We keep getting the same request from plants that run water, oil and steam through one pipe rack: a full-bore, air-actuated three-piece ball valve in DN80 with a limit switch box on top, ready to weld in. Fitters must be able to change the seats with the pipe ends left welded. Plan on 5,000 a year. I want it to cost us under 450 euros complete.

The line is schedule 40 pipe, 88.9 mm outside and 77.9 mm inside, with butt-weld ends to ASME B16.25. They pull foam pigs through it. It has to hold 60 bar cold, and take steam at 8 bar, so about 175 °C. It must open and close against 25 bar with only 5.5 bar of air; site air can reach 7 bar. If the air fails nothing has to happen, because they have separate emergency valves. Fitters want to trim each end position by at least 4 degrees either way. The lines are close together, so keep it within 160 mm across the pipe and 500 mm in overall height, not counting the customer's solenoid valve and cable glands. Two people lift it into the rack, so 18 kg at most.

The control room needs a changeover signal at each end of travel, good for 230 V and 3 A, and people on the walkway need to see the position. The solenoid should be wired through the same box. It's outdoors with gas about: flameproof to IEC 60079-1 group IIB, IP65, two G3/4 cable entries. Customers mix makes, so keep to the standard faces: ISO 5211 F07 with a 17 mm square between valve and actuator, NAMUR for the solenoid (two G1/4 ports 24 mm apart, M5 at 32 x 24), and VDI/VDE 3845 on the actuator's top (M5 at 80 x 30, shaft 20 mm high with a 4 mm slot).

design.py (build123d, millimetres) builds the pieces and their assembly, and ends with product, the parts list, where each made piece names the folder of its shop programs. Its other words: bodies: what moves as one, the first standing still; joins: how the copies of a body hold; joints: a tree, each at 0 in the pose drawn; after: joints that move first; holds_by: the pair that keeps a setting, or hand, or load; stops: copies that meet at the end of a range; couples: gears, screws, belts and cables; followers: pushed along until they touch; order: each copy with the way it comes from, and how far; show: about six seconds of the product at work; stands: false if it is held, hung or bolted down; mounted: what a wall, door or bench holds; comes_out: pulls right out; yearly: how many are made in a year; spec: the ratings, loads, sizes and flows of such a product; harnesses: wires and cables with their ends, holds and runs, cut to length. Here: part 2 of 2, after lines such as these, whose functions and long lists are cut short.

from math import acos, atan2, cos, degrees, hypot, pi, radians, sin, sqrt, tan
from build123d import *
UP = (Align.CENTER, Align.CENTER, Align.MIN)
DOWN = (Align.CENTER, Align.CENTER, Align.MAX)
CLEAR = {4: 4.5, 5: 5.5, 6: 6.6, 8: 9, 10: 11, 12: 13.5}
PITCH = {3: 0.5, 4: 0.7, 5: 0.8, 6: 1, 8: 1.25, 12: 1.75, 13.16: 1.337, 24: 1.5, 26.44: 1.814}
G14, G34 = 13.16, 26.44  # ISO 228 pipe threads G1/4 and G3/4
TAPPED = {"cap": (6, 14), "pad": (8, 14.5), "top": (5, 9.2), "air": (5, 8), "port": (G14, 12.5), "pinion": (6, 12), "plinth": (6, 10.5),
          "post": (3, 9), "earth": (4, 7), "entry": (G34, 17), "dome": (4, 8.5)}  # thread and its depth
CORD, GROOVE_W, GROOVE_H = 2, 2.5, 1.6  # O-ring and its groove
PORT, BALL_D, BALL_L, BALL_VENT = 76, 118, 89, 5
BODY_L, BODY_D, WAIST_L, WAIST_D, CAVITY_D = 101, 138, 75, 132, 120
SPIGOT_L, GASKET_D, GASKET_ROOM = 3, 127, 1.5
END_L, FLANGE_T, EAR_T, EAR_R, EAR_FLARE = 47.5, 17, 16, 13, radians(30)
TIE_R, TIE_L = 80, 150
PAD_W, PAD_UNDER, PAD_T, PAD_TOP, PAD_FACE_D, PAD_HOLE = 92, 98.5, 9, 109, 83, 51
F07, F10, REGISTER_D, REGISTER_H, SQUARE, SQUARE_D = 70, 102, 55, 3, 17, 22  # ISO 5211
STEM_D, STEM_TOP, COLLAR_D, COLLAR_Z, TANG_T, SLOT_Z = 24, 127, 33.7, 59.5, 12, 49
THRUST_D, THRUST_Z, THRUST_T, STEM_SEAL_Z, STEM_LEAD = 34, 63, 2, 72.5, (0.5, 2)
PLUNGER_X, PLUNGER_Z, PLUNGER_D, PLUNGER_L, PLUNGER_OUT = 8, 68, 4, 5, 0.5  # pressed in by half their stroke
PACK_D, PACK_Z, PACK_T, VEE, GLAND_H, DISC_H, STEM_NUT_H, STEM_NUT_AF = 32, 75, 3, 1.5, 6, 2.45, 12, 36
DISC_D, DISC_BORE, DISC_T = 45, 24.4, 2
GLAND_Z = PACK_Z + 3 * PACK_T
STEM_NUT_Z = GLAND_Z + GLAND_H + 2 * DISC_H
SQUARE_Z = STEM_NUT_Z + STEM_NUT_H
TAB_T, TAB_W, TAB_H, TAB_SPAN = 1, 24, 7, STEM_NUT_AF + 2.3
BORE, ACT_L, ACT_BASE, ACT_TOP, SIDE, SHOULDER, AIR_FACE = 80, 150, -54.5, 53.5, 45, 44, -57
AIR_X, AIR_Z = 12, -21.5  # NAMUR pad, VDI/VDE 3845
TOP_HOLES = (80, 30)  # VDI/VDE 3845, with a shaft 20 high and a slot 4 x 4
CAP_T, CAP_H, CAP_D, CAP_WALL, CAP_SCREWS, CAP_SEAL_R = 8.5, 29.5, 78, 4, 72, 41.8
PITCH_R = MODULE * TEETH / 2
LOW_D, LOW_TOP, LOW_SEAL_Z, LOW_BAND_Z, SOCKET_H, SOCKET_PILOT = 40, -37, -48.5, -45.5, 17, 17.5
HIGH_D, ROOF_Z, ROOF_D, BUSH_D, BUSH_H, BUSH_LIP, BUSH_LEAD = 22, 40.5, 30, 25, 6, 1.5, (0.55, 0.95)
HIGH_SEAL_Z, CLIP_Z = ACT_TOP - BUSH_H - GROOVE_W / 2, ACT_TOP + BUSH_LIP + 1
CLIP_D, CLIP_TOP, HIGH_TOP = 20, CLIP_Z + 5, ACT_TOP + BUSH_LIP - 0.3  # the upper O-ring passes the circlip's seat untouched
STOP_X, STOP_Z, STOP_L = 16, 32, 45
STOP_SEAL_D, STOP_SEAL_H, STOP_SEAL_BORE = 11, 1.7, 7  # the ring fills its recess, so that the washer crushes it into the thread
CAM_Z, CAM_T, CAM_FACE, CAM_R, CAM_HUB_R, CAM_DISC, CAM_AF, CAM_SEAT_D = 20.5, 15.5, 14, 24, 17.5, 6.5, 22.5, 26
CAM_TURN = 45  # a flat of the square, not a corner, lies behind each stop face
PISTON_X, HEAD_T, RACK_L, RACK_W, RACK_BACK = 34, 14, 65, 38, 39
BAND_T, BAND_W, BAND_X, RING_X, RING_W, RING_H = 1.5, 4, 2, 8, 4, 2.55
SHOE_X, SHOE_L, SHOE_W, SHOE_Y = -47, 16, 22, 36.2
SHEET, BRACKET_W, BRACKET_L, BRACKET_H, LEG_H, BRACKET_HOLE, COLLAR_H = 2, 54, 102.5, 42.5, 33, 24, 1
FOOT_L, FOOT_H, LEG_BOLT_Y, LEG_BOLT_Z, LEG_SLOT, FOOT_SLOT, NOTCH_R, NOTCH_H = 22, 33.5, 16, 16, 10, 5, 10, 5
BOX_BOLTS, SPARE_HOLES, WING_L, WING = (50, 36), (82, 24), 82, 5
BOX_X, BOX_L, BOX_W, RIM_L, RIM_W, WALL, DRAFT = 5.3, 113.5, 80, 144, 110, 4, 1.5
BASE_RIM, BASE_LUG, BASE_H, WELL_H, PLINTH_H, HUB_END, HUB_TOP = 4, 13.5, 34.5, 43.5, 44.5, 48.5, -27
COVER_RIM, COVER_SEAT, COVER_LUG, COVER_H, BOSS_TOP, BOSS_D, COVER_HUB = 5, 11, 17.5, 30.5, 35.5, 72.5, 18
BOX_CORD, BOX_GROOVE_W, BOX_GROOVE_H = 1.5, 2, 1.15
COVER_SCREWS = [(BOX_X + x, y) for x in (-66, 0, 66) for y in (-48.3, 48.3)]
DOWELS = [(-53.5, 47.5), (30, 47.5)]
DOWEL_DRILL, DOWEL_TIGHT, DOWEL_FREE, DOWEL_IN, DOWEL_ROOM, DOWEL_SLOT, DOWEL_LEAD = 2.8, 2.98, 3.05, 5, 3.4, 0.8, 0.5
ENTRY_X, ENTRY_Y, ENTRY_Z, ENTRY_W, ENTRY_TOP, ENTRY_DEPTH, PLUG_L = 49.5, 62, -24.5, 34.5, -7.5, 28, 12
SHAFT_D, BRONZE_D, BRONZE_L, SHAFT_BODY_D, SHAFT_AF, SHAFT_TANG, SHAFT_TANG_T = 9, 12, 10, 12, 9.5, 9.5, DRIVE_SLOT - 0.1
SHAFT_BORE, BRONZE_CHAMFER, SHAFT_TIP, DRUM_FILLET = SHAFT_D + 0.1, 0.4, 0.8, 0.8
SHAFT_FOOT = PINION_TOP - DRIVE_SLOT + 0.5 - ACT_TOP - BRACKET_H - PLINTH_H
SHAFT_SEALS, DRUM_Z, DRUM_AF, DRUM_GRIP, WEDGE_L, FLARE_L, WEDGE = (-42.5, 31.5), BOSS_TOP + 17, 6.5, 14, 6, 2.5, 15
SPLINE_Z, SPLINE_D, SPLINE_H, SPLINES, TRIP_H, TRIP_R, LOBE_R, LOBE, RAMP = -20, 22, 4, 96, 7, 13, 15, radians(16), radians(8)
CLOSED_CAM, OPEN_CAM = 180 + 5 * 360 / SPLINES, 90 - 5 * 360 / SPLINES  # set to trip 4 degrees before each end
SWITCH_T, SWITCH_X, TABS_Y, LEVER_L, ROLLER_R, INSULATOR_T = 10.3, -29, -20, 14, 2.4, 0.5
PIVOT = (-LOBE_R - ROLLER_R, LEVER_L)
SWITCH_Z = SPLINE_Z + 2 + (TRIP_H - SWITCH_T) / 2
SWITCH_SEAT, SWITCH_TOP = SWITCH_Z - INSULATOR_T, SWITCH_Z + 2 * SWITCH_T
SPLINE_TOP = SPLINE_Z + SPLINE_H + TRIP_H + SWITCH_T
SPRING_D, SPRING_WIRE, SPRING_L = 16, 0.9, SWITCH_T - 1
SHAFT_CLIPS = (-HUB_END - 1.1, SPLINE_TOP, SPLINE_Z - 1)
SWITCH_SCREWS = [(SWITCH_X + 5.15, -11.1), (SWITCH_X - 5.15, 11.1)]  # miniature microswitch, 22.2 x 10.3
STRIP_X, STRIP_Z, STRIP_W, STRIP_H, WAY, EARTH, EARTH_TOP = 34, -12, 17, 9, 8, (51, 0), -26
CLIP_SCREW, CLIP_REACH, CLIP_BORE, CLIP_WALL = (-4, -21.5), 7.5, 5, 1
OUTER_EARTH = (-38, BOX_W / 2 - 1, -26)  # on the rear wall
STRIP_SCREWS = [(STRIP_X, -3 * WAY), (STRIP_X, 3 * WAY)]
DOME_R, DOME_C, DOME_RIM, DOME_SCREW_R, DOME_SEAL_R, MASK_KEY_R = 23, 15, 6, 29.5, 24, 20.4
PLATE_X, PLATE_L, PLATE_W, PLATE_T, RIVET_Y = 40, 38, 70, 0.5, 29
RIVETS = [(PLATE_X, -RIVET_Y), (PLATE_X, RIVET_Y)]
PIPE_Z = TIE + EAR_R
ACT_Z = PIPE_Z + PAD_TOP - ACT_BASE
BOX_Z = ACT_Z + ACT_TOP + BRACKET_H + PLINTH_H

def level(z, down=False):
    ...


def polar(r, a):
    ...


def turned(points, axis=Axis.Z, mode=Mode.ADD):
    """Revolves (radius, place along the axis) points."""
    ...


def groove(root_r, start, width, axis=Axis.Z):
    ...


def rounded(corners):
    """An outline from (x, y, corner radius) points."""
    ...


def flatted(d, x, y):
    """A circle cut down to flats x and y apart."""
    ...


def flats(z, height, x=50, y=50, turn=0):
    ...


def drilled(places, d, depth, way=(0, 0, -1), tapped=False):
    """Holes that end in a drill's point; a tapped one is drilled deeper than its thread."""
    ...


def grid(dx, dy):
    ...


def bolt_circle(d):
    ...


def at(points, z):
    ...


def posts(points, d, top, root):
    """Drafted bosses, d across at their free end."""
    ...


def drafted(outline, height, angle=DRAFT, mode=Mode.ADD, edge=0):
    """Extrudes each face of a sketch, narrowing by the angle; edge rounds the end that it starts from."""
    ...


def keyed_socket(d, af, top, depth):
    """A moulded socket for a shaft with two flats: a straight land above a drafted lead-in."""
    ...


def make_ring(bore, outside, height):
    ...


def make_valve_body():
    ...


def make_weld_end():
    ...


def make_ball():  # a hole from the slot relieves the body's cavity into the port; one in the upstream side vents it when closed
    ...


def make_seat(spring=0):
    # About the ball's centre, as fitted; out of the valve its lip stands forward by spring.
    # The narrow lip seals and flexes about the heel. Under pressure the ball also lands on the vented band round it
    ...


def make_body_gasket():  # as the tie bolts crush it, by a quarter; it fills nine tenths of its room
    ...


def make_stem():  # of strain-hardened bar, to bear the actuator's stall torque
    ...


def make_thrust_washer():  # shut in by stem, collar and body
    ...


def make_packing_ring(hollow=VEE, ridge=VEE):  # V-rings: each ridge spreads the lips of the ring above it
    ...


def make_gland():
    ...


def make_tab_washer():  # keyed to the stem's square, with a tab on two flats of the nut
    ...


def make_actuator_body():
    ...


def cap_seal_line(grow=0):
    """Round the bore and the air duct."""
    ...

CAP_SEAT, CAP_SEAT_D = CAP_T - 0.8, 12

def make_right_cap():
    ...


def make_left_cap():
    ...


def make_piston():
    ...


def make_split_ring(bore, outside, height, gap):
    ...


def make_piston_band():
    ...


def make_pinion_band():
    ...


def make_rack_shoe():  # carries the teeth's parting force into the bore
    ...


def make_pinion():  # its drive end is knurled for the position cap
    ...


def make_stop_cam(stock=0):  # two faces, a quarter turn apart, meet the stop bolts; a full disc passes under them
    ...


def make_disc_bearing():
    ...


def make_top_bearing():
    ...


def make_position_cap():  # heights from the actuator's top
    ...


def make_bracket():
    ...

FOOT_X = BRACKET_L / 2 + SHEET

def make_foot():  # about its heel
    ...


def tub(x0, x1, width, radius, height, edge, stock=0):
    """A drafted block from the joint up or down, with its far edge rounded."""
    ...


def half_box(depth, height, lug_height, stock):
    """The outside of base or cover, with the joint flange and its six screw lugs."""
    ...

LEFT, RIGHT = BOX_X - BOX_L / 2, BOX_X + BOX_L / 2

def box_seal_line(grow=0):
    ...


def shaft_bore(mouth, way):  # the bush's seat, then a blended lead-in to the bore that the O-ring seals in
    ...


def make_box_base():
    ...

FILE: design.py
def cover_casting(stock=0):
    with BuildPart() as p:
        add(half_box(COVER_H, COVER_RIM, COVER_LUG, stock))
        with BuildSketch(level(COVER_SEAT), mode=Mode.PRIVATE) as seats:  # shrouds round the screw heads
            with Locations((BOX_X, 0)):
                with GridLocations(RIM_L, RIM_W, 2, 2):
                    RectangleRounded(24, 29, 3)
                with GridLocations(0, RIM_W, 1, 2):
                    RectangleRounded(11.5, 29.5, 3)
        drafted(seats.sketch, COVER_LUG, -DRAFT, Mode.SUBTRACT)
        with BuildSketch(level(COVER_H)):
            Circle(BOSS_D / 2)
        extrude(amount=BOSS_TOP - COVER_H, taper=3)
        fillet(p.edges().group_by(Axis.Z)[-1], 2)
        add(tub(LEFT + WALL, RIGHT - WALL, BOX_W - 2 * WALL + 1.4, 3, COVER_H - WALL, 1.5, stock), mode=Mode.SUBTRACT)
        with BuildSketch(level(COVER_H - WALL)):
            Circle(BOSS_D / 2 - WALL)
        extrude(amount=BOSS_TOP - COVER_H, taper=5, mode=Mode.SUBTRACT)
        posts([(0, 0)], 20, COVER_HUB, BOSS_TOP - 1)
        posts(bolt_circle(2 * DOME_SCREW_R), 10, BOSS_TOP - 14, BOSS_TOP - 3)
        posts(MASK_KEYS, 8, BOSS_TOP - 5.5, BOSS_TOP - 3)
        posts(RIVETS, 8, COVER_H - 7, COVER_H - 3)
    return p.part


MASK_KEYS, MASK_KEY = [(-MASK_KEY_R, 0), (MASK_KEY_R, 0)], (1.1, 2.5, 1.5)
KEY_HOLE, RIVET_HOLE = (3, 1.8), (2, 3.3)  # diameter, depth


def make_box_cover():
    with BuildPart() as p:
        add(cover_casting())
        with Locations((0, 0, BOSS_TOP - GROOVE_H)):
            add(make_ring(2 * DOME_SEAL_R - GROOVE_W, 2 * DOME_SEAL_R + GROOVE_W, GROOVE_H), mode=Mode.SUBTRACT)
        shaft_bore(COVER_HUB, 1)
        drilled(at(COVER_SCREWS, 0), CLEAR[6], COVER_SEAT + 1, (0, 0, 1))
        with BuildSketch():  # a hole and a slot for the dowels
            with Locations(DOWELS[0]):
                Circle(DOWEL_FREE / 2)
            with Locations(DOWELS[1]):
                SlotCenterToCenter(DOWEL_SLOT, DOWEL_FREE)
        extrude(amount=DOWEL_ROOM, mode=Mode.SUBTRACT)
        chamfer([e for e in p.edges().group_by(Axis.Z)[0] if any((e.center() - d).length < 2.5 for d in DOWELS)], DOWEL_LEAD)
        drilled(at(bolt_circle(2 * DOME_SCREW_R), BOSS_TOP), *TAPPED["dome"], tapped=True)
        drilled(at(MASK_KEYS, BOSS_TOP), *KEY_HOLE)
        drilled(at(RIVETS, COVER_H), *RIVET_HOLE)
    return p.part


SHAFT_R = SHAFT_D / 2 - 0.02
SHAFT_TOP = DRUM_Z + DRUM_GRIP
SHAFT_GROOVES = [(3.35, z - 1, 2) for z in SHAFT_SEALS] + [(3.5, z, 1) for z in SHAFT_CLIPS]  # root radius, start, width
DIMPLE_Z, DIMPLE_D = SHAFT_FOOT + SHAFT_TANG + 3, 5


def make_box_shaft():
    with BuildPart() as p:
        with Locations((0, 0, SHAFT_FOOT)):
            Cylinder(SHAFT_R, SHAFT_TOP - SHAFT_FOOT, align=UP)
        chamfer(p.edges().sort_by(Axis.Z)[0], 0.5)
        chamfer(p.edges().sort_by(Axis.Z)[-1], SHAFT_TIP)
        with Locations((0, 0, HUB_TOP)):
            Cylinder(SHAFT_BODY_D / 2, SPLINE_TOP - HUB_TOP, align=UP)
        for g in SHAFT_GROOVES:
            groove(*g)
        flats(SHAFT_FOOT, SHAFT_TANG, x=SHAFT_TANG_T)
        flats(HUB_TOP, SPLINE_Z + SPLINE_H - HUB_TOP, x=SHAFT_AF)  # each hub sits between the end of its flats and a clip
        flats(SPLINE_TOP - SPLINE_H, SPLINE_H, x=SHAFT_AF)
        flats(DRUM_Z, DRUM_GRIP, x=DRUM_AF)
        with BuildSketch(Plane.XZ):  # a wedge turns the drum into line as the cover goes on
            Polygon((DRUM_AF / 2, SHAFT_TOP - WEDGE_L), (DRUM_AF / 2, SHAFT_TOP), (DRUM_AF / 2 - WEDGE_L * tan(radians(WEDGE)), SHAFT_TOP), align=None)
            mirror(about=Plane.YZ)
        extrude(amount=SHAFT_D, both=True, mode=Mode.SUBTRACT)
        drilled([(0, -SHAFT_R, DIMPLE_Z)], DIMPLE_D, 0.8, (0, 1, 0))  # marks the closed side
    return p.part


def serration(d):
    with BuildSketch() as star:
        Polygon(*[polar(d / 2 - 0.5 * (k % 2), k * pi / SPLINES) for k in range(2 * SPLINES)], align=None)
    return star.sketch


def make_spline_hub():  # tight on the shaft
    with BuildPart() as p:
        Cylinder(TRIP_R - 1, 2, align=UP)
        extrude(serration(SPLINE_D), SPLINE_H)
        extrude(flatted(SHAFT_BODY_D - 0.06, SHAFT_AF - 0.06, 20), SPLINE_H, mode=Mode.SUBTRACT)
        chamfer(p.faces().sort_by(Axis.Z)[-1].inner_wires()[0].edges(), 0.3)
    return p.part


def make_switch_cam():  # slid off its hub against the spring, it can be turned and set
    ramp = LOBE + RAMP
    with BuildPart() as p:
        with BuildSketch():
            with BuildLine():
                heel = ThreePointArc(polar(TRIP_R, ramp), (-TRIP_R, 0), polar(TRIP_R, -ramp))
                lobe = ThreePointArc(polar(LOBE_R, -LOBE), (LOBE_R, 0), polar(LOBE_R, LOBE))
                Line(heel @ 1, lobe @ 0)
                Line(lobe @ 1, heel @ 0)
            make_face()
        extrude(amount=TRIP_H, taper=0.5)
        extrude(serration(SPLINE_D + 0.2), 2.2, mode=Mode.SUBTRACT)
        with BuildSketch(level(TRIP_H)):
            Circle(SPLINE_D / 2)
        extrude(amount=-3, taper=2, mode=Mode.SUBTRACT)
        Hole(SHAFT_BODY_D / 2 + 0.15)
    return p.part


def make_switch_insulator():  # between the switches' live tabs and the posts and screws
    with BuildPart() as p:
        with BuildSketch():
            with Locations((SWITCH_X, -4)):
                RectangleRounded(18, 38, 1)
            with Locations(*SWITCH_SCREWS):
                Circle(1.6, mode=Mode.SUBTRACT)
        extrude(amount=INSULATOR_T)
    return p.part


def make_cam_spring():
    return make_ring(SPRING_D - 2 * SPRING_WIRE, SPRING_D, SPRING_L)


def bell(r, angle=2):
    """A half ball on a drafted skirt."""
    edge = Vector(0, DOME_C) + polar(r, radians(angle))
    with BuildPart() as p:
        with BuildSketch(Plane.XZ):
            with BuildLine():
                Polyline((0, DOME_C + r), (0, 0), (edge.X + edge.Y * tan(radians(angle)), 0), edge)
                RadiusArc((0, DOME_C + r), edge, r)
            make_face()
        revolve()
    return p.part


DOME_IN, MASK_R, MASK_IN, MASK_DRAFT, DRUM_R, DRUM_IN = 20.8, 20.5, 19, 3, 18.3, 16.8


def make_dome():
    with BuildPart() as p:
        with BuildSketch() as flange:
            Circle(DOME_SEAL_R + 1.6)
            for angle in (0, 45, 90, 135):
                SlotCenterToCenter(2 * DOME_SCREW_R, 8.6, rotation=angle)
            fillet([v for v in flange.vertices() if hypot(v.X, v.Y) < DOME_SEAL_R + 2], 1.5)
        extrude(amount=DOME_RIM, taper=1)
        add(bell(DOME_R))
        add(bell(DOME_IN), mode=Mode.SUBTRACT)
        with BuildSketch():
            with PolarLocations(DOME_SCREW_R, 8):
                Circle(CLEAR[4] / 2 + 0.1)
        extrude(amount=DOME_RIM, taper=1, mode=Mode.SUBTRACT)
    return p.part


def make_mask():
    with BuildPart() as p:
        add(bell(MASK_R))
        add(bell(MASK_IN, MASK_DRAFT), mode=Mode.SUBTRACT)
        with BuildSketch(level(DOME_RIM - 1), mode=Mode.PRIVATE) as windows:  # a window to the front and one to the rear
            with PolarLocations(0, 2, 90):
                add(rounded([(6, -5, 3), (24, -15, 0), (24, 15, 0), (6, 5, 3)]))
        drafted(windows.sketch, 2 * DOME_R, -1, Mode.SUBTRACT)
        with Locations(*MASK_KEYS):
            Box(*MASK_KEY, align=DOWN)
    return p.part


def make_drum():  # the yellow sectors that show the valve open are printed on, and left off
    seat, floor = DRUM_Z - BOSS_TOP, SHAFT_TOP - BOSS_TOP
    with BuildPart() as p:
        add(bell(DRUM_R))
        with BuildPart(mode=Mode.SUBTRACT) as hollow:  # hollow, but for a socket on the shaft's flats
            add(bell(DRUM_IN))
            drafted(level(seat) * flatted(SHAFT_D + 3.6, DRUM_AF + 3.6, 20), DRUM_R, -0.5, Mode.SUBTRACT)
            fillet(hollow.edges().filter_by_position(Axis.Z, floor - 2, floor + 2), DRUM_FILLET)
        keyed_socket(SHAFT_D + 0.15, DRUM_AF + 0.15, floor, DRUM_GRIP)
        fillet(p.faces().filter_by(Plane.XY).sort_by(Axis.Z)[-1].edges(), DRUM_FILLET)
        drafted(level(seat + FLARE_L) * flatted(SHAFT_D + 0.4, DRUM_AF + 0.4, 20), -FLARE_L, -WEDGE, Mode.SUBTRACT)
        split(bisect_by=level(1))
    return p.part


def make_rating_plate():
    with BuildPart() as p:
        with BuildSketch() as plan:
            with Locations((PLATE_X, 0)):
                Rectangle(PLATE_L, PLATE_W)
            Circle(BOSS_D / 2 + 1, mode=Mode.SUBTRACT)
            fillet([v for v in plan.vertices() if abs(v.Y) > 1], 1)
            with Locations(*RIVETS):
                Circle(1.15, mode=Mode.SUBTRACT)
        extrude(amount=PLATE_T)
    return p.part


# Bought parts
HEX = {5: (8, 3.5), 6: (10, 4), 8: (13, 5.3), 12: (19, 7.5)}  # across flats, head height
WASHER = {4: (4.3, 9, 0.8), 5: (5.3, 10, 1), 6: (6.4, 12, 1.6), 8: (8.4, 15, 1.6)}
LOCK = {3: (3.1, 5.6, 1), 4: (4.1, 7, 1.2), 5: (5.1, 8.8, 1.6), 6: (6.1, 9.9, 1.6), 8: (8.1, 12.7, 2), 12: (12.2, 21.1, 2.5)}


def make_hexagon(af, height, bore=0):
    corner, ease = af / sqrt(3), 0.062 * af
    with BuildPart() as p:
        with BuildSketch():
            RegularPolygon(corner, 6)
        extrude(amount=height)
        turned([(bore / 2, 0), (af / 2 - 0.01, 0), (corner + 0.01, ease), (corner + 0.01, height - ease),
                (af / 2 - 0.01, height), (bore / 2, height)], mode=Mode.INTERSECT)
    return p.part


def shank(d, length):
    tip = min(0.6, 0.12 * d)
    turned([(0, 0), (d / 2, 0), (d / 2, tip - length), (d / 2 - tip, -length), (0, -length)])


def make_bolt(d, length):
    with BuildPart() as p:
        add(make_hexagon(*HEX[d]))
        shank(d, length)
    return p.part


def make_socket_screw(length):
    with BuildPart() as p:
        Cylinder(5, 6, align=UP)
        chamfer(p.edges().sort_by(Axis.Z)[-1], 0.5)
        with BuildSketch(level(6)):
            RegularPolygon(2.5, 6, major_radius=False)
        extrude(amount=-3.3, mode=Mode.SUBTRACT)
        shank(6, length)
    return p.part


def make_pan_screw(d, length):
    across, height = {3: (5.6, 2.4), 4: (8, 3.1)}[d]
    with BuildPart() as p:
        Cylinder(across / 2, height, align=UP)
        fillet(p.edges().sort_by(Axis.Z)[-1], 0.55 * height)
        with Locations((0, 0, height)):
            for angle in (0, 90):
                Box(d, d / 5, 0.6 * height, rotation=(0, 0, angle), align=DOWN, mode=Mode.SUBTRACT)
        shank(d, length)
    return p.part


def make_o_ring(bore, cord):
    with BuildPart() as p:
        Torus((bore + cord) / 2, cord / 2)
    return p.part


def make_laid_seal(line, cord=CORD):
    path = line().wire()
    with BuildPart() as p:
        with BuildSketch(Plane(path @ 0, z_dir=path % 0)):
            Circle(cord / 2)
        sweep(path=path)
    return p.part


def make_turned(*points):
    with BuildPart() as p:
        turned(points)
    return p.part


def make_bronze_bush():  # chamfered as sold, ISO 2795
    with BuildPart() as p:
        add(make_ring(SHAFT_D, BRONZE_D + 0.04, BRONZE_L))
        chamfer(p.edges().filter_by(GeomType.CIRCLE), BRONZE_CHAMFER)
    return p.part


def make_dowel():
    with BuildPart() as p:
        Cylinder(1.5, 8, align=UP)
        chamfer(p.edges().filter_by(GeomType.CIRCLE), 0.3)
    return p.part


def make_plunger():
    with BuildPart() as p:
        Sphere(1.5, align=UP)
        with Locations((0, 0, PLUNGER_OUT)):
            Cylinder(PLUNGER_D / 2 + 0.01, PLUNGER_L, align=UP)
    return p.part


def make_entry_plug():
    with BuildPart() as p:
        Cylinder(14.3, 3, align=UP)
        Cylinder(G34 / 2, PLUG_L, align=DOWN)
        with BuildSketch(level(3)):
            Circle(10.2)
        extrude(amount=-PLUG_L - 0.5, taper=1.5, mode=Mode.SUBTRACT)
        fillet(p.edges().filter_by(GeomType.CIRCLE).sort_by(SortBy.RADIUS)[0], 2)
        fillet(p.edges().group_by(Axis.Z)[-1], 0.6)
    return p.part


def make_switch():
    with BuildPart() as p:
        with BuildSketch():
            with Locations((SWITCH_X, 0)):
                RectangleRounded(15.9, 27.8, 2)
            with Locations((PIVOT[0] - 3, PIVOT[1])):
                SlotCenterToCenter(6, 4)
            with Locations(*SWITCH_SCREWS):
                Circle(1.6, mode=Mode.SUBTRACT)
        extrude(amount=SWITCH_T)
        with Locations((*PIVOT, SWITCH_T / 2)):
            Box(5, 5, 4.5, mode=Mode.SUBTRACT)
            Cylinder(1.03, 8.1, mode=Mode.SUBTRACT)
        with Locations((SWITCH_X, TABS_Y + 3.25, SWITCH_T / 2)), GridLocations(5, 0, 3, 1):
            Box(0.5, 6.5, 4.8)
    return p.part


def make_switch_lever():
    with BuildPart() as p:
        Cylinder(1, 8)
        with Locations((0, -LEVER_L)):
            Box(0.5, LEVER_L, 4.3, align=(Align.CENTER, Align.MIN, Align.CENTER))
            Cylinder(ROLLER_R, 4.8)
    return p.part


def make_cable_clip():
    with BuildPart() as p:
        with BuildSketch(Plane.YZ):
            with Locations((4, 0)):
                Rectangle(CLIP_REACH + 4, 2 * CLIP_WALL, align=(Align.MAX, Align.MIN))
            with Locations((-CLIP_REACH, CLIP_BORE / 2 + CLIP_WALL)):
                Circle(CLIP_BORE / 2 + CLIP_WALL)
                Circle(CLIP_BORE / 2, mode=Mode.SUBTRACT)
        extrude(amount=4, both=True)
        Hole(1.6)
    return p.part


def make_terminal_strip():
    with BuildPart() as p:
        Box(STRIP_W, 8 * WAY - 2, 3, align=UP)
        with GridLocations(0, WAY, 1, 8):
            Box(STRIP_W, WAY - 2, STRIP_H, align=UP)
        with GridLocations(10, WAY, 2, 8):
            Cylinder(2.7, 14, align=UP)
        with Locations((0, 0, 14)), GridLocations(10, WAY, 2, 8):
            Hole(1.9, 3)
        with BuildSketch(Plane.YZ.offset(STRIP_W / 2), Plane.YZ.offset(-STRIP_W / 2)):
            with Locations((0, 5)), GridLocations(WAY, 0, 8, 1):
                Circle(1.7)
        extrude(amount=3, both=True, mode=Mode.SUBTRACT)
        with Locations(*[(0, y) for _, y in STRIP_SCREWS]):  # sleeves part the fixing screws from the live ways
            Cylinder(3, STRIP_H, align=UP)
            Hole(1.6)
    return p.part


# Places
VALVE, ACT, BOX = Pos(0, 0, PIPE_Z), Pos(0, 0, ACT_Z), Pos(0, 0, BOX_Z)
DECK = ACT * Pos(0, 0, ACT_TOP)
SIDES = [Rot(0, 0, 0), Rot(0, 0, 180)]
TO_RIGHT, TO_LEFT = Plane.YZ.location, Rot(0, 0, 180) * Plane.YZ.location
TO_FRONT, OVER = Rot(90, 0, 0), Rot(180, 0, 0)


def lever_angle(point, r):
    """The lever's swing when its roller lies on a circle of radius r about the point."""
    way = Vector(point) - PIVOT
    return 90 + degrees(atan2(way.Y, way.X) - acos((way.length ** 2 + LEVER_L ** 2 - (r + ROLLER_R) ** 2) / (2 * way.length * LEVER_L)))


LEVER_SWING = lever_angle((0, 0), TRIP_R)
LEVER_POSE = [lever_angle(polar(LOBE_R, radians(CLOSED_CAM) - LOBE), 0), LEVER_SWING]

if __name__ == "__main__":
    tie_heads = [VALVE * Pos(BODY_L / 2 + FLANGE_T, y, z) * TO_RIGHT for y, z in bolt_circle(2 * TIE_R)]
    tie_nuts = [VALVE * Pos(-BODY_L / 2 - FLANGE_T, y, z) * TO_LEFT for y, z in bolt_circle(2 * TIE_R)]
    pad_bolts = [VALVE * Pos(x, y, PAD_UNDER) * OVER for x, y in bolt_circle(F07)]
    pistons = [ACT * s * Pos(PISTON_X, 0, 0) for s in SIDES]
    caps = [ACT * s * Pos(ACT_L / 2, 0, 0) * TO_RIGHT for s in SIDES]
    cap_screws = [c * Pos(x, y, CAP_SEAT) for c in caps for x, y in grid(CAP_SCREWS, CAP_SCREWS)]
    stops = [ACT * Pos(x, -SIDE, STOP_Z) * TO_FRONT * Rot(0, 0, 30) for x in (STOP_X, -STOP_X)]
    foot_bolts = [DECK * s * Pos(TOP_HOLES[0] / 2, TOP_HOLES[1] / 2, SHEET) for s in SIDES]
    leg_bolts = [DECK * s * Pos(FOOT_X, y, LEG_BOLT_Z) * TO_RIGHT for s in SIDES for y in (-LEG_BOLT_Y, LEG_BOLT_Y)]
    box_bolts = [BOX * Pos(x, y, -PLINTH_H - SHEET) * OVER for x, y in grid(*BOX_BOLTS)]
    cover_screws = [BOX * Pos(x, y, COVER_SEAT) for x, y in COVER_SCREWS]
    dome_screws = [BOX * Pos(x, y, BOSS_TOP + DOME_RIM) for x, y in bolt_circle(2 * DOME_SCREW_R)]
    earths = [BOX * Pos(*EARTH, EARTH_TOP), BOX * Pos(*OUTER_EARTH) * Rot(-90, 0, 0)]
    switch_screws = [BOX * Pos(x, y, SWITCH_TOP + INSULATOR_T) for x, y in SWITCH_SCREWS]
    strip_screws = [BOX * Pos(x, y, STRIP_Z + STRIP_H) for x, y in STRIP_SCREWS]
    clip_screw = BOX * Pos(*CLIP_SCREW, STRIP_Z + 2 * CLIP_WALL)
    hubs = [BOX * Pos(0, 0, SPLINE_Z), BOX * Pos(0, 0, SPLINE_TOP) * OVER]
    lift = lambda z: Pos(0, 0, z)
    washer = {d: make_ring(*sizes) for d, sizes in WASHER.items()}
    lock = {d: make_split_ring(*sizes, 0.8) for d, sizes in LOCK.items()}
    weld_end, piston, cap_screw = make_weld_end(), make_piston(), make_socket_screw(20)
    disc_spring = make_turned((DISC_BORE / 2, 0), (DISC_D / 2, DISC_H - DISC_T), (DISC_D / 2, DISC_H), (DISC_BORE / 2, DISC_T))
    rivet = make_turned((0, -3), (1.02, -3), (1.02, 0), (1.9, 0), (1.6, 0.7), (0.8, 1.2), (0, 1.2))

    assembly = Compound(children=[
        VALVE * make_valve_body(),  # Valve body-1
        *[VALVE * s * TO_RIGHT * lift(BODY_L / 2) * weld_end for s in SIDES],  # Weld end
        *[VALVE * s * TO_RIGHT * make_seat() for s in SIDES],  # Seat
        *[VALVE * s * TO_RIGHT * lift(BODY_L / 2 - GASKET_ROOM) * make_body_gasket() for s in SIDES],  # Body gasket
        *[t * Rot(0, 0, 30) * make_bolt(12, TIE_L) for t in tie_heads],  # Tie bolt
        *[t * lock[12] for t in tie_nuts],  # Spring washer M12
        *[t * lift(LOCK[12][2]) * Rot(0, 0, 30) * make_hexagon(19, 10, 12) for t in tie_nuts],  # Tie nut
        VALVE * make_ball(),  # Ball-1
        VALVE * make_stem(),  # Stem-1
        VALVE * Pos(PLUNGER_X, 0, SLOT_Z) * make_plunger(),  # Antistatic plunger-1
        VALVE * Pos(0, -STEM_D / 2 - 0.05, PLUNGER_Z) * Rot(-90, 0, 0) * make_plunger(),  # Antistatic plunger-2
        VALVE * lift(THRUST_Z) * make_thrust_washer(),  # Thrust washer-1
        VALVE * lift(STEM_SEAL_Z) * make_o_ring(20.5, CORD),  # Stem O-ring-1
        VALVE * lift(PACK_Z) * make_packing_ring(hollow=0),  # Lower packing ring-1
        VALVE * lift(PACK_Z + PACK_T) * make_packing_ring(),  # Packing ring-1
        VALVE * lift(PACK_Z + 2 * PACK_T) * make_packing_ring(ridge=0),  # Upper packing ring-1
        VALVE * lift(GLAND_Z) * make_gland(),  # Gland-1
        VALVE * lift(GLAND_Z + GLAND_H) * disc_spring,  # Disc spring-1
        VALVE * lift(STEM_NUT_Z) * OVER * disc_spring,  # Disc spring-2
        VALVE * lift(STEM_NUT_Z) * Rot(0, 0, 30) * make_hexagon(STEM_NUT_AF, STEM_NUT_H, STEM_D),  # Stem nut-1
        VALVE * lift(SQUARE_Z + TAB_T) * make_tab_washer(),  # Tab washer-1
        *[b * lock[8] for b in pad_bolts],  # Spring washer M8
        *[b * lift(LOCK[8][2]) * make_bolt(8, 25) for b in pad_bolts],  # Pad bolt
        ACT * make_actuator_body(),  # Actuator body-1
        ACT * make_pinion(),  # Pinion-1
        ACT * lift(LOW_SEAL_Z) * make_o_ring(36.5, CORD),  # Lower O-ring-1
        ACT * lift(LOW_BAND_Z + 0.1) * make_pinion_band(),  # Pinion band-1
        ACT * lift(CAM_Z) * Rot(0, 0, CAM_TURN) * make_stop_cam(),  # Stop cam-1
        ACT * lift(ROOF_Z) * make_disc_bearing(),  # Disc bearing-1
        ACT * lift(HIGH_SEAL_Z) * make_o_ring(21.5, CORD),  # Upper O-ring-1
        DECK * OVER * make_top_bearing(),  # Top bearing-1
        DECK * lift(BUSH_LIP) * make_ring(CLIP_D, 28, 1),  # Pinion washer-1
        ACT * lift(CLIP_Z) * make_split_ring(CLIP_D - 1, 25.5, 1.2, 3),  # Circlip-1
        DECK * make_position_cap(),  # Position cap-1
        *[q * piston for q in pistons],  # Piston
        *[q * TO_RIGHT * lift(BAND_X + 0.1) * make_piston_band() for q in pistons],  # Piston band
        *[q * TO_RIGHT * lift(RING_X + RING_W / 2) * make_o_ring(74.5, 3) for q in pistons],  # Piston O-ring
        *[q * Pos(SHOE_X, 0, 0) * make_rack_shoe() for q in pistons],  # Rack shoe
        caps[0] * make_right_cap(),  # Right cap-1
        caps[1] * make_left_cap(),  # Left cap-1
        *[ACT * Pos(s * (ACT_L + GROOVE_H) / 2, 0, 0) * TO_RIGHT * make_laid_seal(cap_seal_line) for s in (1, -1)],  # Cap seal
        *[c * lift(LOCK[6][2]) * cap_screw for c in cap_screws],  # Cap screw
        *[s * lift(-STOP_SEAL_H / 2) * make_o_ring(STOP_SEAL_BORE, CORD) for s in stops],  # Stop O-ring
        *[s * washer[8] for s in stops],  # Washer M8
        *[s * lift(WASHER[8][2]) * make_hexagon(13, 6.8, 8) for s in stops],  # Stop nut
        *[s * lift(CAM_FACE + STOP_L - SIDE) * make_bolt(8, STOP_L) for s in stops],  # Stop bolt
        *[DECK * s * Pos(FOOT_X, 0, 0) * make_foot() for s in SIDES],  # Bracket foot
        DECK * lift(BRACKET_H) * make_bracket(),  # Bracket-1
        *[b * washer[5] for b in foot_bolts],  # Washer M5
        *[b * lift(WASHER[5][2]) * lock[5] for b in foot_bolts],  # Spring washer M5
        *[b * lift(WASHER[5][2] + LOCK[5][2]) * make_bolt(5, 12) for b in foot_bolts],  # Foot bolt
        *[b * washer[6] for b in leg_bolts + box_bolts],  # Washer M6
        *[b * lift(WASHER[6][2]) * lock[6] for b in leg_bolts + box_bolts],  # Spring washer M6
        *[c * lock[6] for c in cap_screws + cover_screws],  # Spring washer M6
        *[b * lift(WASHER[6][2] + LOCK[6][2]) * make_bolt(6, 12) for b in leg_bolts],  # Leg bolt
        *[b * lift(WASHER[6][2] + LOCK[6][2]) * make_bolt(6, 14) for b in box_bolts],  # Box bolt
        BOX * make_box_base(),  # Box base-1
        BOX * make_box_cover(),  # Box cover-1
        BOX * lift(-BOX_GROOVE_H / 2) * make_laid_seal(box_seal_line, BOX_CORD),  # Cover seal-1
        *[BOX * Pos(x, y, -DOWEL_IN) * make_dowel() for x, y in DOWELS],  # Dowel
        *[c * lift(LOCK[6][2]) * make_socket_screw(25) for c in cover_screws],  # Cover screw
        *[BOX * lift(z) * make_bronze_bush() for z in (HUB_TOP - BRONZE_L, COVER_HUB)],  # Bush
        BOX * make_box_shaft(),  # Box shaft-1
        *[BOX * lift(z) * make_o_ring(6.5, 1.5) for z in SHAFT_SEALS],  # Shaft O-ring
        *[BOX * lift(z) * Rot(0, 0, 90) * make_split_ring(7, 14, 0.9, 5.8) for z in SHAFT_CLIPS],  # Shaft clip
        *[h * make_spline_hub() for h in hubs],  # Spline hub
        *[h * lift(2) * Rot(0, 0, a) * make_switch_cam() for h, a in zip(hubs, (CLOSED_CAM, -OPEN_CAM))],  # Switch cam
        hubs[0] * lift(TRIP_H - 1) * make_cam_spring(),  # Cam spring-1
        *[BOX * lift(SWITCH_Z + k * SWITCH_T) * make_switch() for k in (0, 1)],  # Limit switch
        *[BOX * Pos(*PIVOT, SWITCH_Z + (k + 0.5) * SWITCH_T) * Rot(0, 0, LEVER_POSE[k]) * make_switch_lever() for k in (0, 1)],  # Switch lever
        *[BOX * lift(z) * make_switch_insulator() for z in (SWITCH_SEAT, SWITCH_TOP)],  # Switch insulator
        *[s * lock[3] for s in switch_screws + strip_screws + [clip_screw]],  # Spring washer M3
        *[s * lift(LOCK[3][2]) * make_pan_screw(3, 30) for s in switch_screws],  # Switch screw
        BOX * Pos(STRIP_X, 0, STRIP_Z) * make_terminal_strip(),  # Terminal strip-1
        BOX * Pos(*CLIP_SCREW, STRIP_Z) * make_cable_clip(),  # Cable clip-1
        *[s * lift(LOCK[3][2]) * make_pan_screw(3, 16) for s in strip_screws],  # Strip screw
        clip_screw * lift(LOCK[3][2]) * make_pan_screw(3, 10),  # Clip screw-1
        *[s * washer[4] for s in earths + dome_screws],  # Washer M4
        *[s * lift(WASHER[4][2]) * lock[4] for s in earths],  # Spring washer M4
        *[s * lift(WASHER[4][2] + LOCK[4][2]) * make_pan_screw(4, 8) for s in earths],  # Earth screw
        *[BOX * Pos(ENTRY_X, 0, ENTRY_Z) * s * TO_FRONT * lift(ENTRY_Y) * make_entry_plug() for s in SIDES],  # Entry plug
        BOX * lift(BOSS_TOP) * make_drum(),  # Indicator drum-1
        BOX * lift(BOSS_TOP) * make_mask(),  # Indicator mask-1
        BOX * lift(BOSS_TOP - GROOVE_H / 2) * make_o_ring(2 * DOME_SEAL_R - CORD, CORD),  # Dome O-ring-1
        BOX * lift(BOSS_TOP) * make_dome(),  # Dome-1
        *[s * lift(WASHER[4][2]) * make_pan_screw(4, 14) for s in dome_screws],  # Dome screw
        BOX * lift(COVER_H) * make_rating_plate(),  # Rating plate-1
        *[BOX * Pos(x, y, COVER_H + PLATE_T) * rivet for x, y in RIVETS],  # Drive rivet
    ])


def copies(name, first, last):
    return [f"{name}-{k}" for k in range(first, last + 1)]


def put(what, *moves):
    """A step of assembly, with its moves from the piece's place outward."""
    return {"put": [what] if isinstance(what, str) else what, "path": list(moves)}


def dx(x):
    return [x, 0, 0]


def dy(y):
    return [0, y, 0]


def dz(z):
    return [0, 0, z]

def thread(male, d, start, end):
    return {"male": male, "d": d, "pitch": PITCH[d], "from": start, "to": end}


def switch_leads():
    ends, runs, wires = {}, [], []
    for k, (name, colours) in enumerate((("Closed", ("black", "red", "blue")), ("Open", ("white", "yellow", "brown")))):
        switch, strip = f"{name} switch", f"{name} terminals"
        ends[switch] = {"on": f"Limit switch-{k + 1}", "by": "solder", "out": [0, -1, 0], "row": [1, 0, 0], "pitch": 5,
                        "at": [SWITCH_X, TABS_Y, BOX_Z + SWITCH_Z + (k + 0.5) * SWITCH_T]}
        ends[strip] = {"on": "Terminal strip-1", "by": "screw", "out": [-1, 0, 0], "row": [0, 1, 0], "pitch": WAY,
                       "at": [STRIP_X - STRIP_W / 2, (3 * k - 2.5) * WAY, BOX_Z + STRIP_Z + 5]}
        runs += [{"via": [switch, LEADS[k][0], "clip"], "cover": "sleeve"}, ["clip", *LEADS[k][1:], strip]]
        wires += [[f"{name} {net}", f"{switch}.{n}", f"{strip}.{n}", f"AWG20 {colour}", 5] for n, net, colour in zip((1, 2, 3), ("COM", "NO", "NC"), colours)]
    clip = [CLIP_SCREW[0], CLIP_SCREW[1] - CLIP_REACH, BOX_Z + STRIP_Z + CLIP_BORE / 2 + CLIP_WALL]
    return {"name": "Switch leads", "after": "Strip screw-1", "ends": ends, "runs": runs, "wires": wires,
            "holds": {"clip": {"by": "Cable clip-1", "at": clip, "along": [1, 0, 0]}}}


LEADS = [(33, 31), (33, 55, [17, -16, BOX_Z - 2], [18, -4, BOX_Z - 3])]  # free lengths before and behind the clip, and the way past the cams
WETTED, STEEL, RED, BLACK = "stainless steel 316", "stainless steel", "#c8202c paint", "black paint"
MADE = {  # body and ends are CF8M, the casting grade of 316
    "Valve body": (WETTED, STEEL), "Weld end": (WETTED, STEEL), "Ball": (WETTED, "polished stainless steel"), "Stem": (WETTED, STEEL),
    **{name: ("PTFE", "white plastic") for name in ("Body gasket", "Lower packing ring", "Packing ring", "Upper packing ring")},
    **{name: ("PTFE", "white plastic") for name in ("Seat", "Thrust washer")},  # the grade with 15% of glass
    **{name: ("stainless steel 304", STEEL) for name in ("Gland", "Tab washer", "Box shaft", "Cam spring", "Rating plate")},
    "Actuator body": ("aluminium 6063-T6", "anodised aluminium"), "Piston": ("aluminium A380", "aluminium"),
    "Right cap": ("aluminium A380", RED), "Left cap": ("aluminium A380", RED),
    "Pinion": ("steel C45", "nickel"), "Stop cam": ("steel C45", "steel"), "Rack shoe": ("PA6", "black plastic"),
    **{name: ("acetal (POM)", "black plastic") for name in ("Piston band", "Pinion band", "Disc bearing", "Top bearing", "Spline hub")},
    "Position cap": ("ABS", "black plastic"), "Bracket": ("stainless steel 304", BLACK), "Bracket foot": ("stainless steel 304", BLACK),
    "Box base": ("aluminium A380", BLACK), "Box cover": ("aluminium A380", BLACK), "Switch cam": ("PC", "yellow plastic"),
    "Indicator drum": ("ABS", "#d8202c plastic"), "Indicator mask": ("ABS", "black plastic"), "Dome": ("PC", "clear"),
    "Switch insulator": ("PC V0", "black plastic"),
}
STAINLESS = {
    "Tie bolt": "DIN931 M12x150 A2-70", "Tie nut": "DIN934 M12 A2-70", "Stem nut": "ISO4035 M24x1.5", "Pad bolt": "ISO4017 M8x25",
    "Stop bolt": "ISO4017 M8x45 A2-80", "Stop nut": "ISO4032 M8", "Cap screw": "ISO4762 M6x20", "Cover screw": "ISO4762 M6x25",
    "Foot bolt": "ISO4017 M5x12", "Leg bolt": "ISO4017 M6x12", "Box bolt": "ISO4017 M6x14", "Switch screw": "ISO7045 M3x30",
    "Strip screw": "ISO7045 M3x16", "Clip screw": "ISO7045 M3x10", "Earth screw": "ISO7045 M4x8", "Dome screw": "ISO7045 M4x14", "Dowel": "ISO2338 3x8",
    **{f"Washer M{d}": f"ISO7089 M{d}" for d in (4, 5, 6)}, "Washer M8": "small washer ISO7092 8",
    **{f"Spring washer M{d}": f"spring lock washer DIN{127 if d == 12 else 7980} {d}" for d in LOCK},
    "Disc spring": "disc spring 45 x 24.4 x 2, free height 3.1", "Antistatic plunger": "press-in ball plunger 4 x 5, stroke 1",
    "Pinion washer": "shim washer DIN988 20x28x1", "Circlip": "circlip DIN471 20x1.2", "Shaft clip": "DIN6799 7",
    "Drive rivet": "round head grooved pin ISO8746 2x3",
}
SEALS = {
    "Stem O-ring": "ORING 20.5x2", "Lower O-ring": "ORING 36.5x2", "Upper O-ring": "ORING 21.5x2", "Piston O-ring": "ORING 74.5x3",
    "Stop O-ring": "ORING 7x2", "Shaft O-ring": "ORING 6.5x1.5", "Dome O-ring": "ORING 46x2",
    "Cap seal": "endless NBR seal, cord 2, 267 round", "Cover seal": "endless NBR seal, cord 1.5, 371 round",
}
pieces = {
    **{name: {"folder": name.lower().replace(" ", "_"), "material": m, "finish": f} for name, (m, f) in MADE.items()},
    **{name: {"bought": b, "material": "stainless steel 304", "finish": STEEL} for name, b in STAINLESS.items()},
    **{name: {"bought": b, "material": "rubber NBR", "finish": "black rubber"} for name, b in SEALS.items()},
    "Bush": {"bought": "sintered bronze bush 9 x 12 x 10", "material": "sintered bronze", "finish": "bronze"},
    "Cable clip": {"bought": "nylon P-clip 5 for M3", "material": "PA6", "finish": "white plastic"},
    "Entry plug": {"bought": "threaded transit plug G3/4", "material": "LDPE", "finish": "#e02a24 plastic"},
    "Limit switch": {"bought": "roller lever microswitch SPDT 250 V 5 A", "material": "PBT-GF30 V0", "finish": "dark grey plastic", "grams": 6},
    "Switch lever": {"bought": "roller lever microswitch SPDT 250 V 5 A", "material": "stainless steel 304", "finish": STEEL},
    "Terminal strip": {"bought": "screw terminal strip 8-way 2.5 mm2 380 V 10 A", "material": "PA6 V0", "finish": "white plastic", "grams": 20},
}
pieces["Stem O-ring"]["material"] = "rubber FEPM"
pieces["Tie bolt"]["threads"] = [thread(True, 12, dz(36 - TIE_L), dz(-TIE_L))]
pieces["Tie nut"]["threads"] = [thread(False, 12, dz(0), dz(10))]
pieces["Entry plug"]["threads"] = [thread(True, G34, dz(0), dz(-PLUG_L))]
pieces["Box base"]["threads"] = [thread(False, G34, [ENTRY_X, s * ENTRY_Y, ENTRY_Z], [ENTRY_X, s * (ENTRY_Y - PLUG_L), ENTRY_Z]) for s in (1, -1)]
pieces["Actuator body"]["threads"] = [thread(False, 8, [x, STOP_SEAL_H - SIDE, STOP_Z], [x, 20 - SIDE, STOP_Z]) for x in (-STOP_X, STOP_X)]
for name in ("Circlip", "Shaft clip", "Disc spring", *[f"Spring washer M{d}" for d in LOCK]):
    pieces[name]["material"] = "stainless spring steel 301"
for name in ("Piston band", "Pinion band", "Shaft clip"):
    pieces[name]["flexible"] = True
for name in ("Seat", "Body gasket"):  # the tie bolts press them to their shape
    pieces[name]["set"] = True

RACK_RATIO, PISTON_AREA = radians(PITCH_R), pi * BORE ** 2 / 4
STOP_TURN = round(360 * (STOP_X + 2.5) * tan(radians(5)) / PITCH[8])  # moves an end of the travel by 5 degrees
ENDS = ((1, 1), (2, -1))  # copy number and its side
product = {
    "name": "Pneumatic actuated three-piece ball valve DN80 with limit switch box",
    "yearly": 5000,
    "pieces": pieces,
    "bodies": {
        "frame": ["Valve body-1"],
        # pinion, stem, ball and box shaft are keyed to each other, the ball floats, and each switch cam can be reset on its splines
        "spindle": ["Pinion-1", "Lower O-ring-1", "Pinion band-1", "Stop cam-1", "Pinion washer-1", "Circlip-1", "Shaft clip-3",
                    "Position cap-1", "Stem-1", "Ball-1", "Stem O-ring-1", "Stem nut-1", "Tab washer-1", "Box shaft-1", "Cam spring-1", "Indicator drum-1",
                    *[f"{name}-{k}" for name in ("Antistatic plunger", "Disc spring", "Shaft O-ring", "Shaft clip", "Spline hub", "Switch cam") for k in (1, 2)]],
        **{f"piston {k}": [f"{name}-{k}" for name in ("Piston", "Piston band", "Piston O-ring", "Rack shoe")] for k in (1, 2)},
        **{f"lever {k}": [f"Switch lever-{k}"] for k in (1, 2)},
        **{f"stop {name} {k}": [f"Stop {name}-{k}"] for name in ("bolt", "nut") for k in (1, 2)},
    },
    "joins": [["Position cap-1", "Pinion-1", "press"], ["Top bearing-1", "Actuator body-1", "press"], ["Disc bearing-1", "Actuator body-1", "press"],
              ["Circlip-1", "Pinion-1", "snap"], ["Bush-1", "Box base-1", "press"], ["Bush-2", "Box cover-1", "press"],
              *[[f"{name}-{k}", seat, "press"] for k in (1, 2)
                for name, seat in (("Antistatic plunger", "Stem-1"), ("Spline hub", "Box shaft-1"), ("Dowel", "Box base-1"), ("Drive rivet", "Box cover-1"))]],
    "joints": [
        # the range as set: the stop bolts move each end by 5 degrees either way
        {"name": "valve", "type": "hinge", "on": "frame", "moves": "spindle", "at": dz(ACT_Z), "axis": dz(1), "range": [0, 90]},
        *[{"name": f"stroke {k}", "type": "slide", "on": "frame", "moves": f"piston {k}", "at": [s * PISTON_X, 0, ACT_Z], "axis": dx(s),
           "range": [0, 90 * RACK_RATIO]} for k, s in ENDS],
        *[{"name": f"switch {k}", "type": "hinge", "on": "frame", "moves": f"lever {k}", "at": [*PIVOT, BOX_Z + SWITCH_Z + (k - 0.5) * SWITCH_T],
           "axis": dz(1), "range": [-pose, LEVER_SWING - pose]} for k, pose in enumerate(LEVER_POSE, 1)],
        *[{"name": f"stop setting {k}", "type": "screw", "on": "frame", "moves": f"stop bolt {k}", "at": [s * STOP_X, -SIDE, ACT_Z + STOP_Z],
           "axis": dy(1), "pitch": PITCH[8], "range": [-360 * STOP_L / PITCH[8], STOP_TURN], "after": {"valve": 45, f"stop lock {k}": -STOP_TURN},
           "holds_by": [f"Stop nut-{k}", f"Washer M8-{k}"], "comes_out": True} for k, s in ENDS],
        *[{"name": f"stop lock {k}", "type": "screw", "on": f"stop bolt {k}", "moves": f"stop nut {k}", "at": [s * STOP_X, -SIDE, ACT_Z + STOP_Z],
           "axis": dy(1), "pitch": PITCH[8], "range": [-STOP_TURN, 0]} for k, s in ENDS],
    ],
    "stops": [{"joint": "valve", "at": 0, "between": ["Stop cam-1", "Stop bolt-1"]},
              {"joint": "valve", "at": 90, "between": ["Stop cam-1", "Stop bolt-2"]}],
    "couples": [{"follows": f"stroke {k}", "drive": "valve", "ratio": RACK_RATIO, "between": [f"Piston-{k}", "Pinion-1"]} for k in (1, 2)],
    "followers": [{"joint": f"switch {k}", "between": [f"Switch lever-{k}", f"Switch cam-{k}"], "toward": 1} for k in (1, 2)],
    "harnesses": [switch_leads()],
    "order": [
        put("Valve body-1"),
        {"group": "stem", "steps": [put("Stem-1"), put("Antistatic plunger-1", dz(-10)), put("Thrust washer-1", dz(70)),
                                    put("Antistatic plunger-2", dy(-10)), put("Stem O-ring-1", dz(60))]},
        put("@stem", dz(-85), dx(90)),
        *[put(c, dz(60)) for c in ("Lower packing ring-1", "Packing ring-1", "Upper packing ring-1", "Gland-1", "Disc spring-1", "Disc spring-2",
                                   "Stem nut-1", "Tab washer-1")],
        put("Ball-1", dx(120)),
        *[put(f"{name}-{k}", dx(30 * s)) for name in ("Seat", "Body gasket", "Weld end") for k, s in ENDS],
        # the nuts are tightened with the ball open
        put(copies("Tie bolt", 1, 4), dx(160)), put(copies("Spring washer M12", 1, 4), dx(-40)), put(copies("Tie nut", 1, 4), dx(-40)),
        {"group": "pinion", "steps": [put("Pinion-1"), put("Pinion band-1", dz(-20)), put("Lower O-ring-1", dz(-20))]},
        *[{"group": f"piston {k}", "steps": [put(f"Piston-{k}"), put(f"Piston band-{k}", dx(20 * s)), put(f"Piston O-ring-{k}", dx(20 * s)),
                                            put(f"Rack shoe-{k}", dy(-20 * s))]} for k, s in ENDS],
        *[{"group": f"stop {k}", "steps": [put(f"Stop bolt-{k}"), *[put(f"{name}-{k}", dy(50)) for name in ("Stop nut", "Washer M8", "Stop O-ring")]]}
          for k in (1, 2)],
        {"group": "actuator", "steps": [
            put("Actuator body-1"), put("Disc bearing-1", dz(-110)), put("Stop cam-1", dz(-20), dx(110)), put("@pinion", dz(-135)),
            *[put(c, dz(30)) for c in ("Upper O-ring-1", "Top bearing-1", "Pinion washer-1", "Circlip-1", "Position cap-1")],
            *[put(f"@piston {k}", dx(115 * s)) for k, s in ENDS],  # both go in at once and turn the pinion as they mesh
            *[put(c, dx(40 * s)) for (k, s), cap in zip(ENDS, ("Right cap-1", "Left cap-1"))
              for c in (f"Cap seal-{k}", cap, copies("Spring washer M6", 4 * k + 5, 4 * k + 8), copies("Cap screw", 4 * k - 3, 4 * k))],
            *[put(f"@stop {k}", dy(-40)) for k in (1, 2)]]},
        put("@actuator", dz(30)),
        *[put([f"{name}-{k}" for k in pair], dz(-drop), dy(40 * s)) for name, drop in (("Spring washer M8", 5), ("Pad bolt", 25.5))
          for pair, s in (((1, 2), -1), ((3, 4), 1))],
        {"group": "shaft", "steps": [
            put("Box shaft-1"), put("Spline hub-1", dz(-60)), put("Shaft clip-3", dy(-25)),
            *[put(c, dz(95)) for c in ("Switch cam-1", "Cam spring-1", "Switch cam-2", "Spline hub-2")],
            put("Shaft clip-2", dy(-25)), put("Shaft O-ring-1", dz(-40)), put("Shaft O-ring-2", dz(40))]},
        {"group": "box", "steps": [
            put("Box base-1"), put(["Bush-1", "Dowel-1", "Dowel-2"], dz(50)),
            *[put(f"{name}-{k}", way) for k, way in ((1, dz(40)), (2, dy(30))) for name in ("Washer M4", "Spring washer M4", "Earth screw")],
            put("@shaft", dz(80)), put("Shaft clip-1", dy(-25), dz(-30)), put("Switch insulator-1", dz(90)),
            *[put([f"Limit switch-{k}", f"Switch lever-{k}"], dx(-3), dz(90)) for k in (1, 2)],
            *[put(c, dz(50)) for c in ("Switch insulator-2", copies("Spring washer M3", 1, 2), copies("Switch screw", 1, 2), "Terminal strip-1",
                                       "Cable clip-1", copies("Spring washer M3", 3, 5), [*copies("Strip screw", 1, 2), "Clip screw-1"])],
            put("Bracket-1", dz(-40)),
            *[put(c, dz(-45)) for c in (copies("Washer M6", 5, 8), copies("Spring washer M6", 5, 8), copies("Box bolt", 1, 4))]]},
        *[put(copies(name, 1, 2), dz(45)) for name in ("Bracket foot", "Washer M5", "Spring washer M5", "Foot bolt")],
        put("@box", dz(40)),
        *[put(copies(name, 2 * k - 1, 2 * k), dx(30 * s)) for k, s in ENDS for name in ("Washer M6", "Spring washer M6", "Leg bolt")],
        {"group": "cover", "steps": [put("Box cover-1"), put("Bush-2", dz(-40)), put("Rating plate-1", dz(20)), put(copies("Drive rivet", 1, 2), dz(20))]},
        *[put(c, dz(75)) for c in ("Cover seal-1", "@cover", copies("Spring washer M6", 17, 22), copies("Cover screw", 1, 6), "Indicator drum-1",
                                   "Indicator mask-1", "Dome O-ring-1", "Dome-1", copies("Washer M4", 3, 6), copies("Dome screw", 1, 4))],
        *[put(f"Entry plug-{k}", dy(-20 * s)) for k, s in ENDS],
    ],
    "show": [{"move": {"valve": 90}, "seconds": 2}, {"move": {"valve": 90}, "seconds": 1}, {"move": {"valve": 0}, "seconds": 2},
             {"move": {"valve": 0}, "seconds": 1}],
    "stands": False,
    "mounted": ["Weld end-1", "Weld end-2"],
    "spec": {
        "size": [ACT_L + 2 * CAP_H, 2 * PIPE_Z, BOX_Z + BOSS_TOP + DOME_C + DOME_R], "grams": 16300, "volts": 250,
        "ip": 65,  # once cable glands replace the transit plugs
        "mates": [["Valve body-1", "F07 valve top"], ["Actuator body-1", "F07 actuator"], ["Actuator body-1", "NAMUR pad"],
                  ["Actuator body-1", "G1/4 port"], ["Box base-1", "G3/4 port"]],
        "work": [{"drive": "stroke 1", "by": "fluid", "out": "valve", "travel": 90, "newtons": 61000, "rated": round(2 * 0.55 * PISTON_AREA)}],
        "loads": [{"in": "Valve body-1", "bar": 69}, {"in": "Actuator body-1", "bar": 8},
                  *[{"joint": f"stroke {k}", "newtons": round(0.8 * PISTON_AREA)} for k in (1, 2)]],
        "flows": [{"of": "water", "bar": 69, "in": [-95, 0, PIPE_Z], "out": [95, 0, PIPE_Z], "open": {"valve": 90}, "shut": {"valve": 0}, "bore": PORT},
                  {"of": "air", "bar": 8, "in": [-AIR_X, AIR_FACE + 2, ACT_Z + AIR_Z], "out": [-26, 0, ACT_Z], "bore": 3},
                  *[{"of": "air", "bar": 8, "in": [AIR_X, AIR_FACE + 2, ACT_Z + AIR_Z], "out": [s * (ACT_L / 2 + 10), 0, ACT_Z], "bore": 3} for s in (1, -1)]],
    },
}
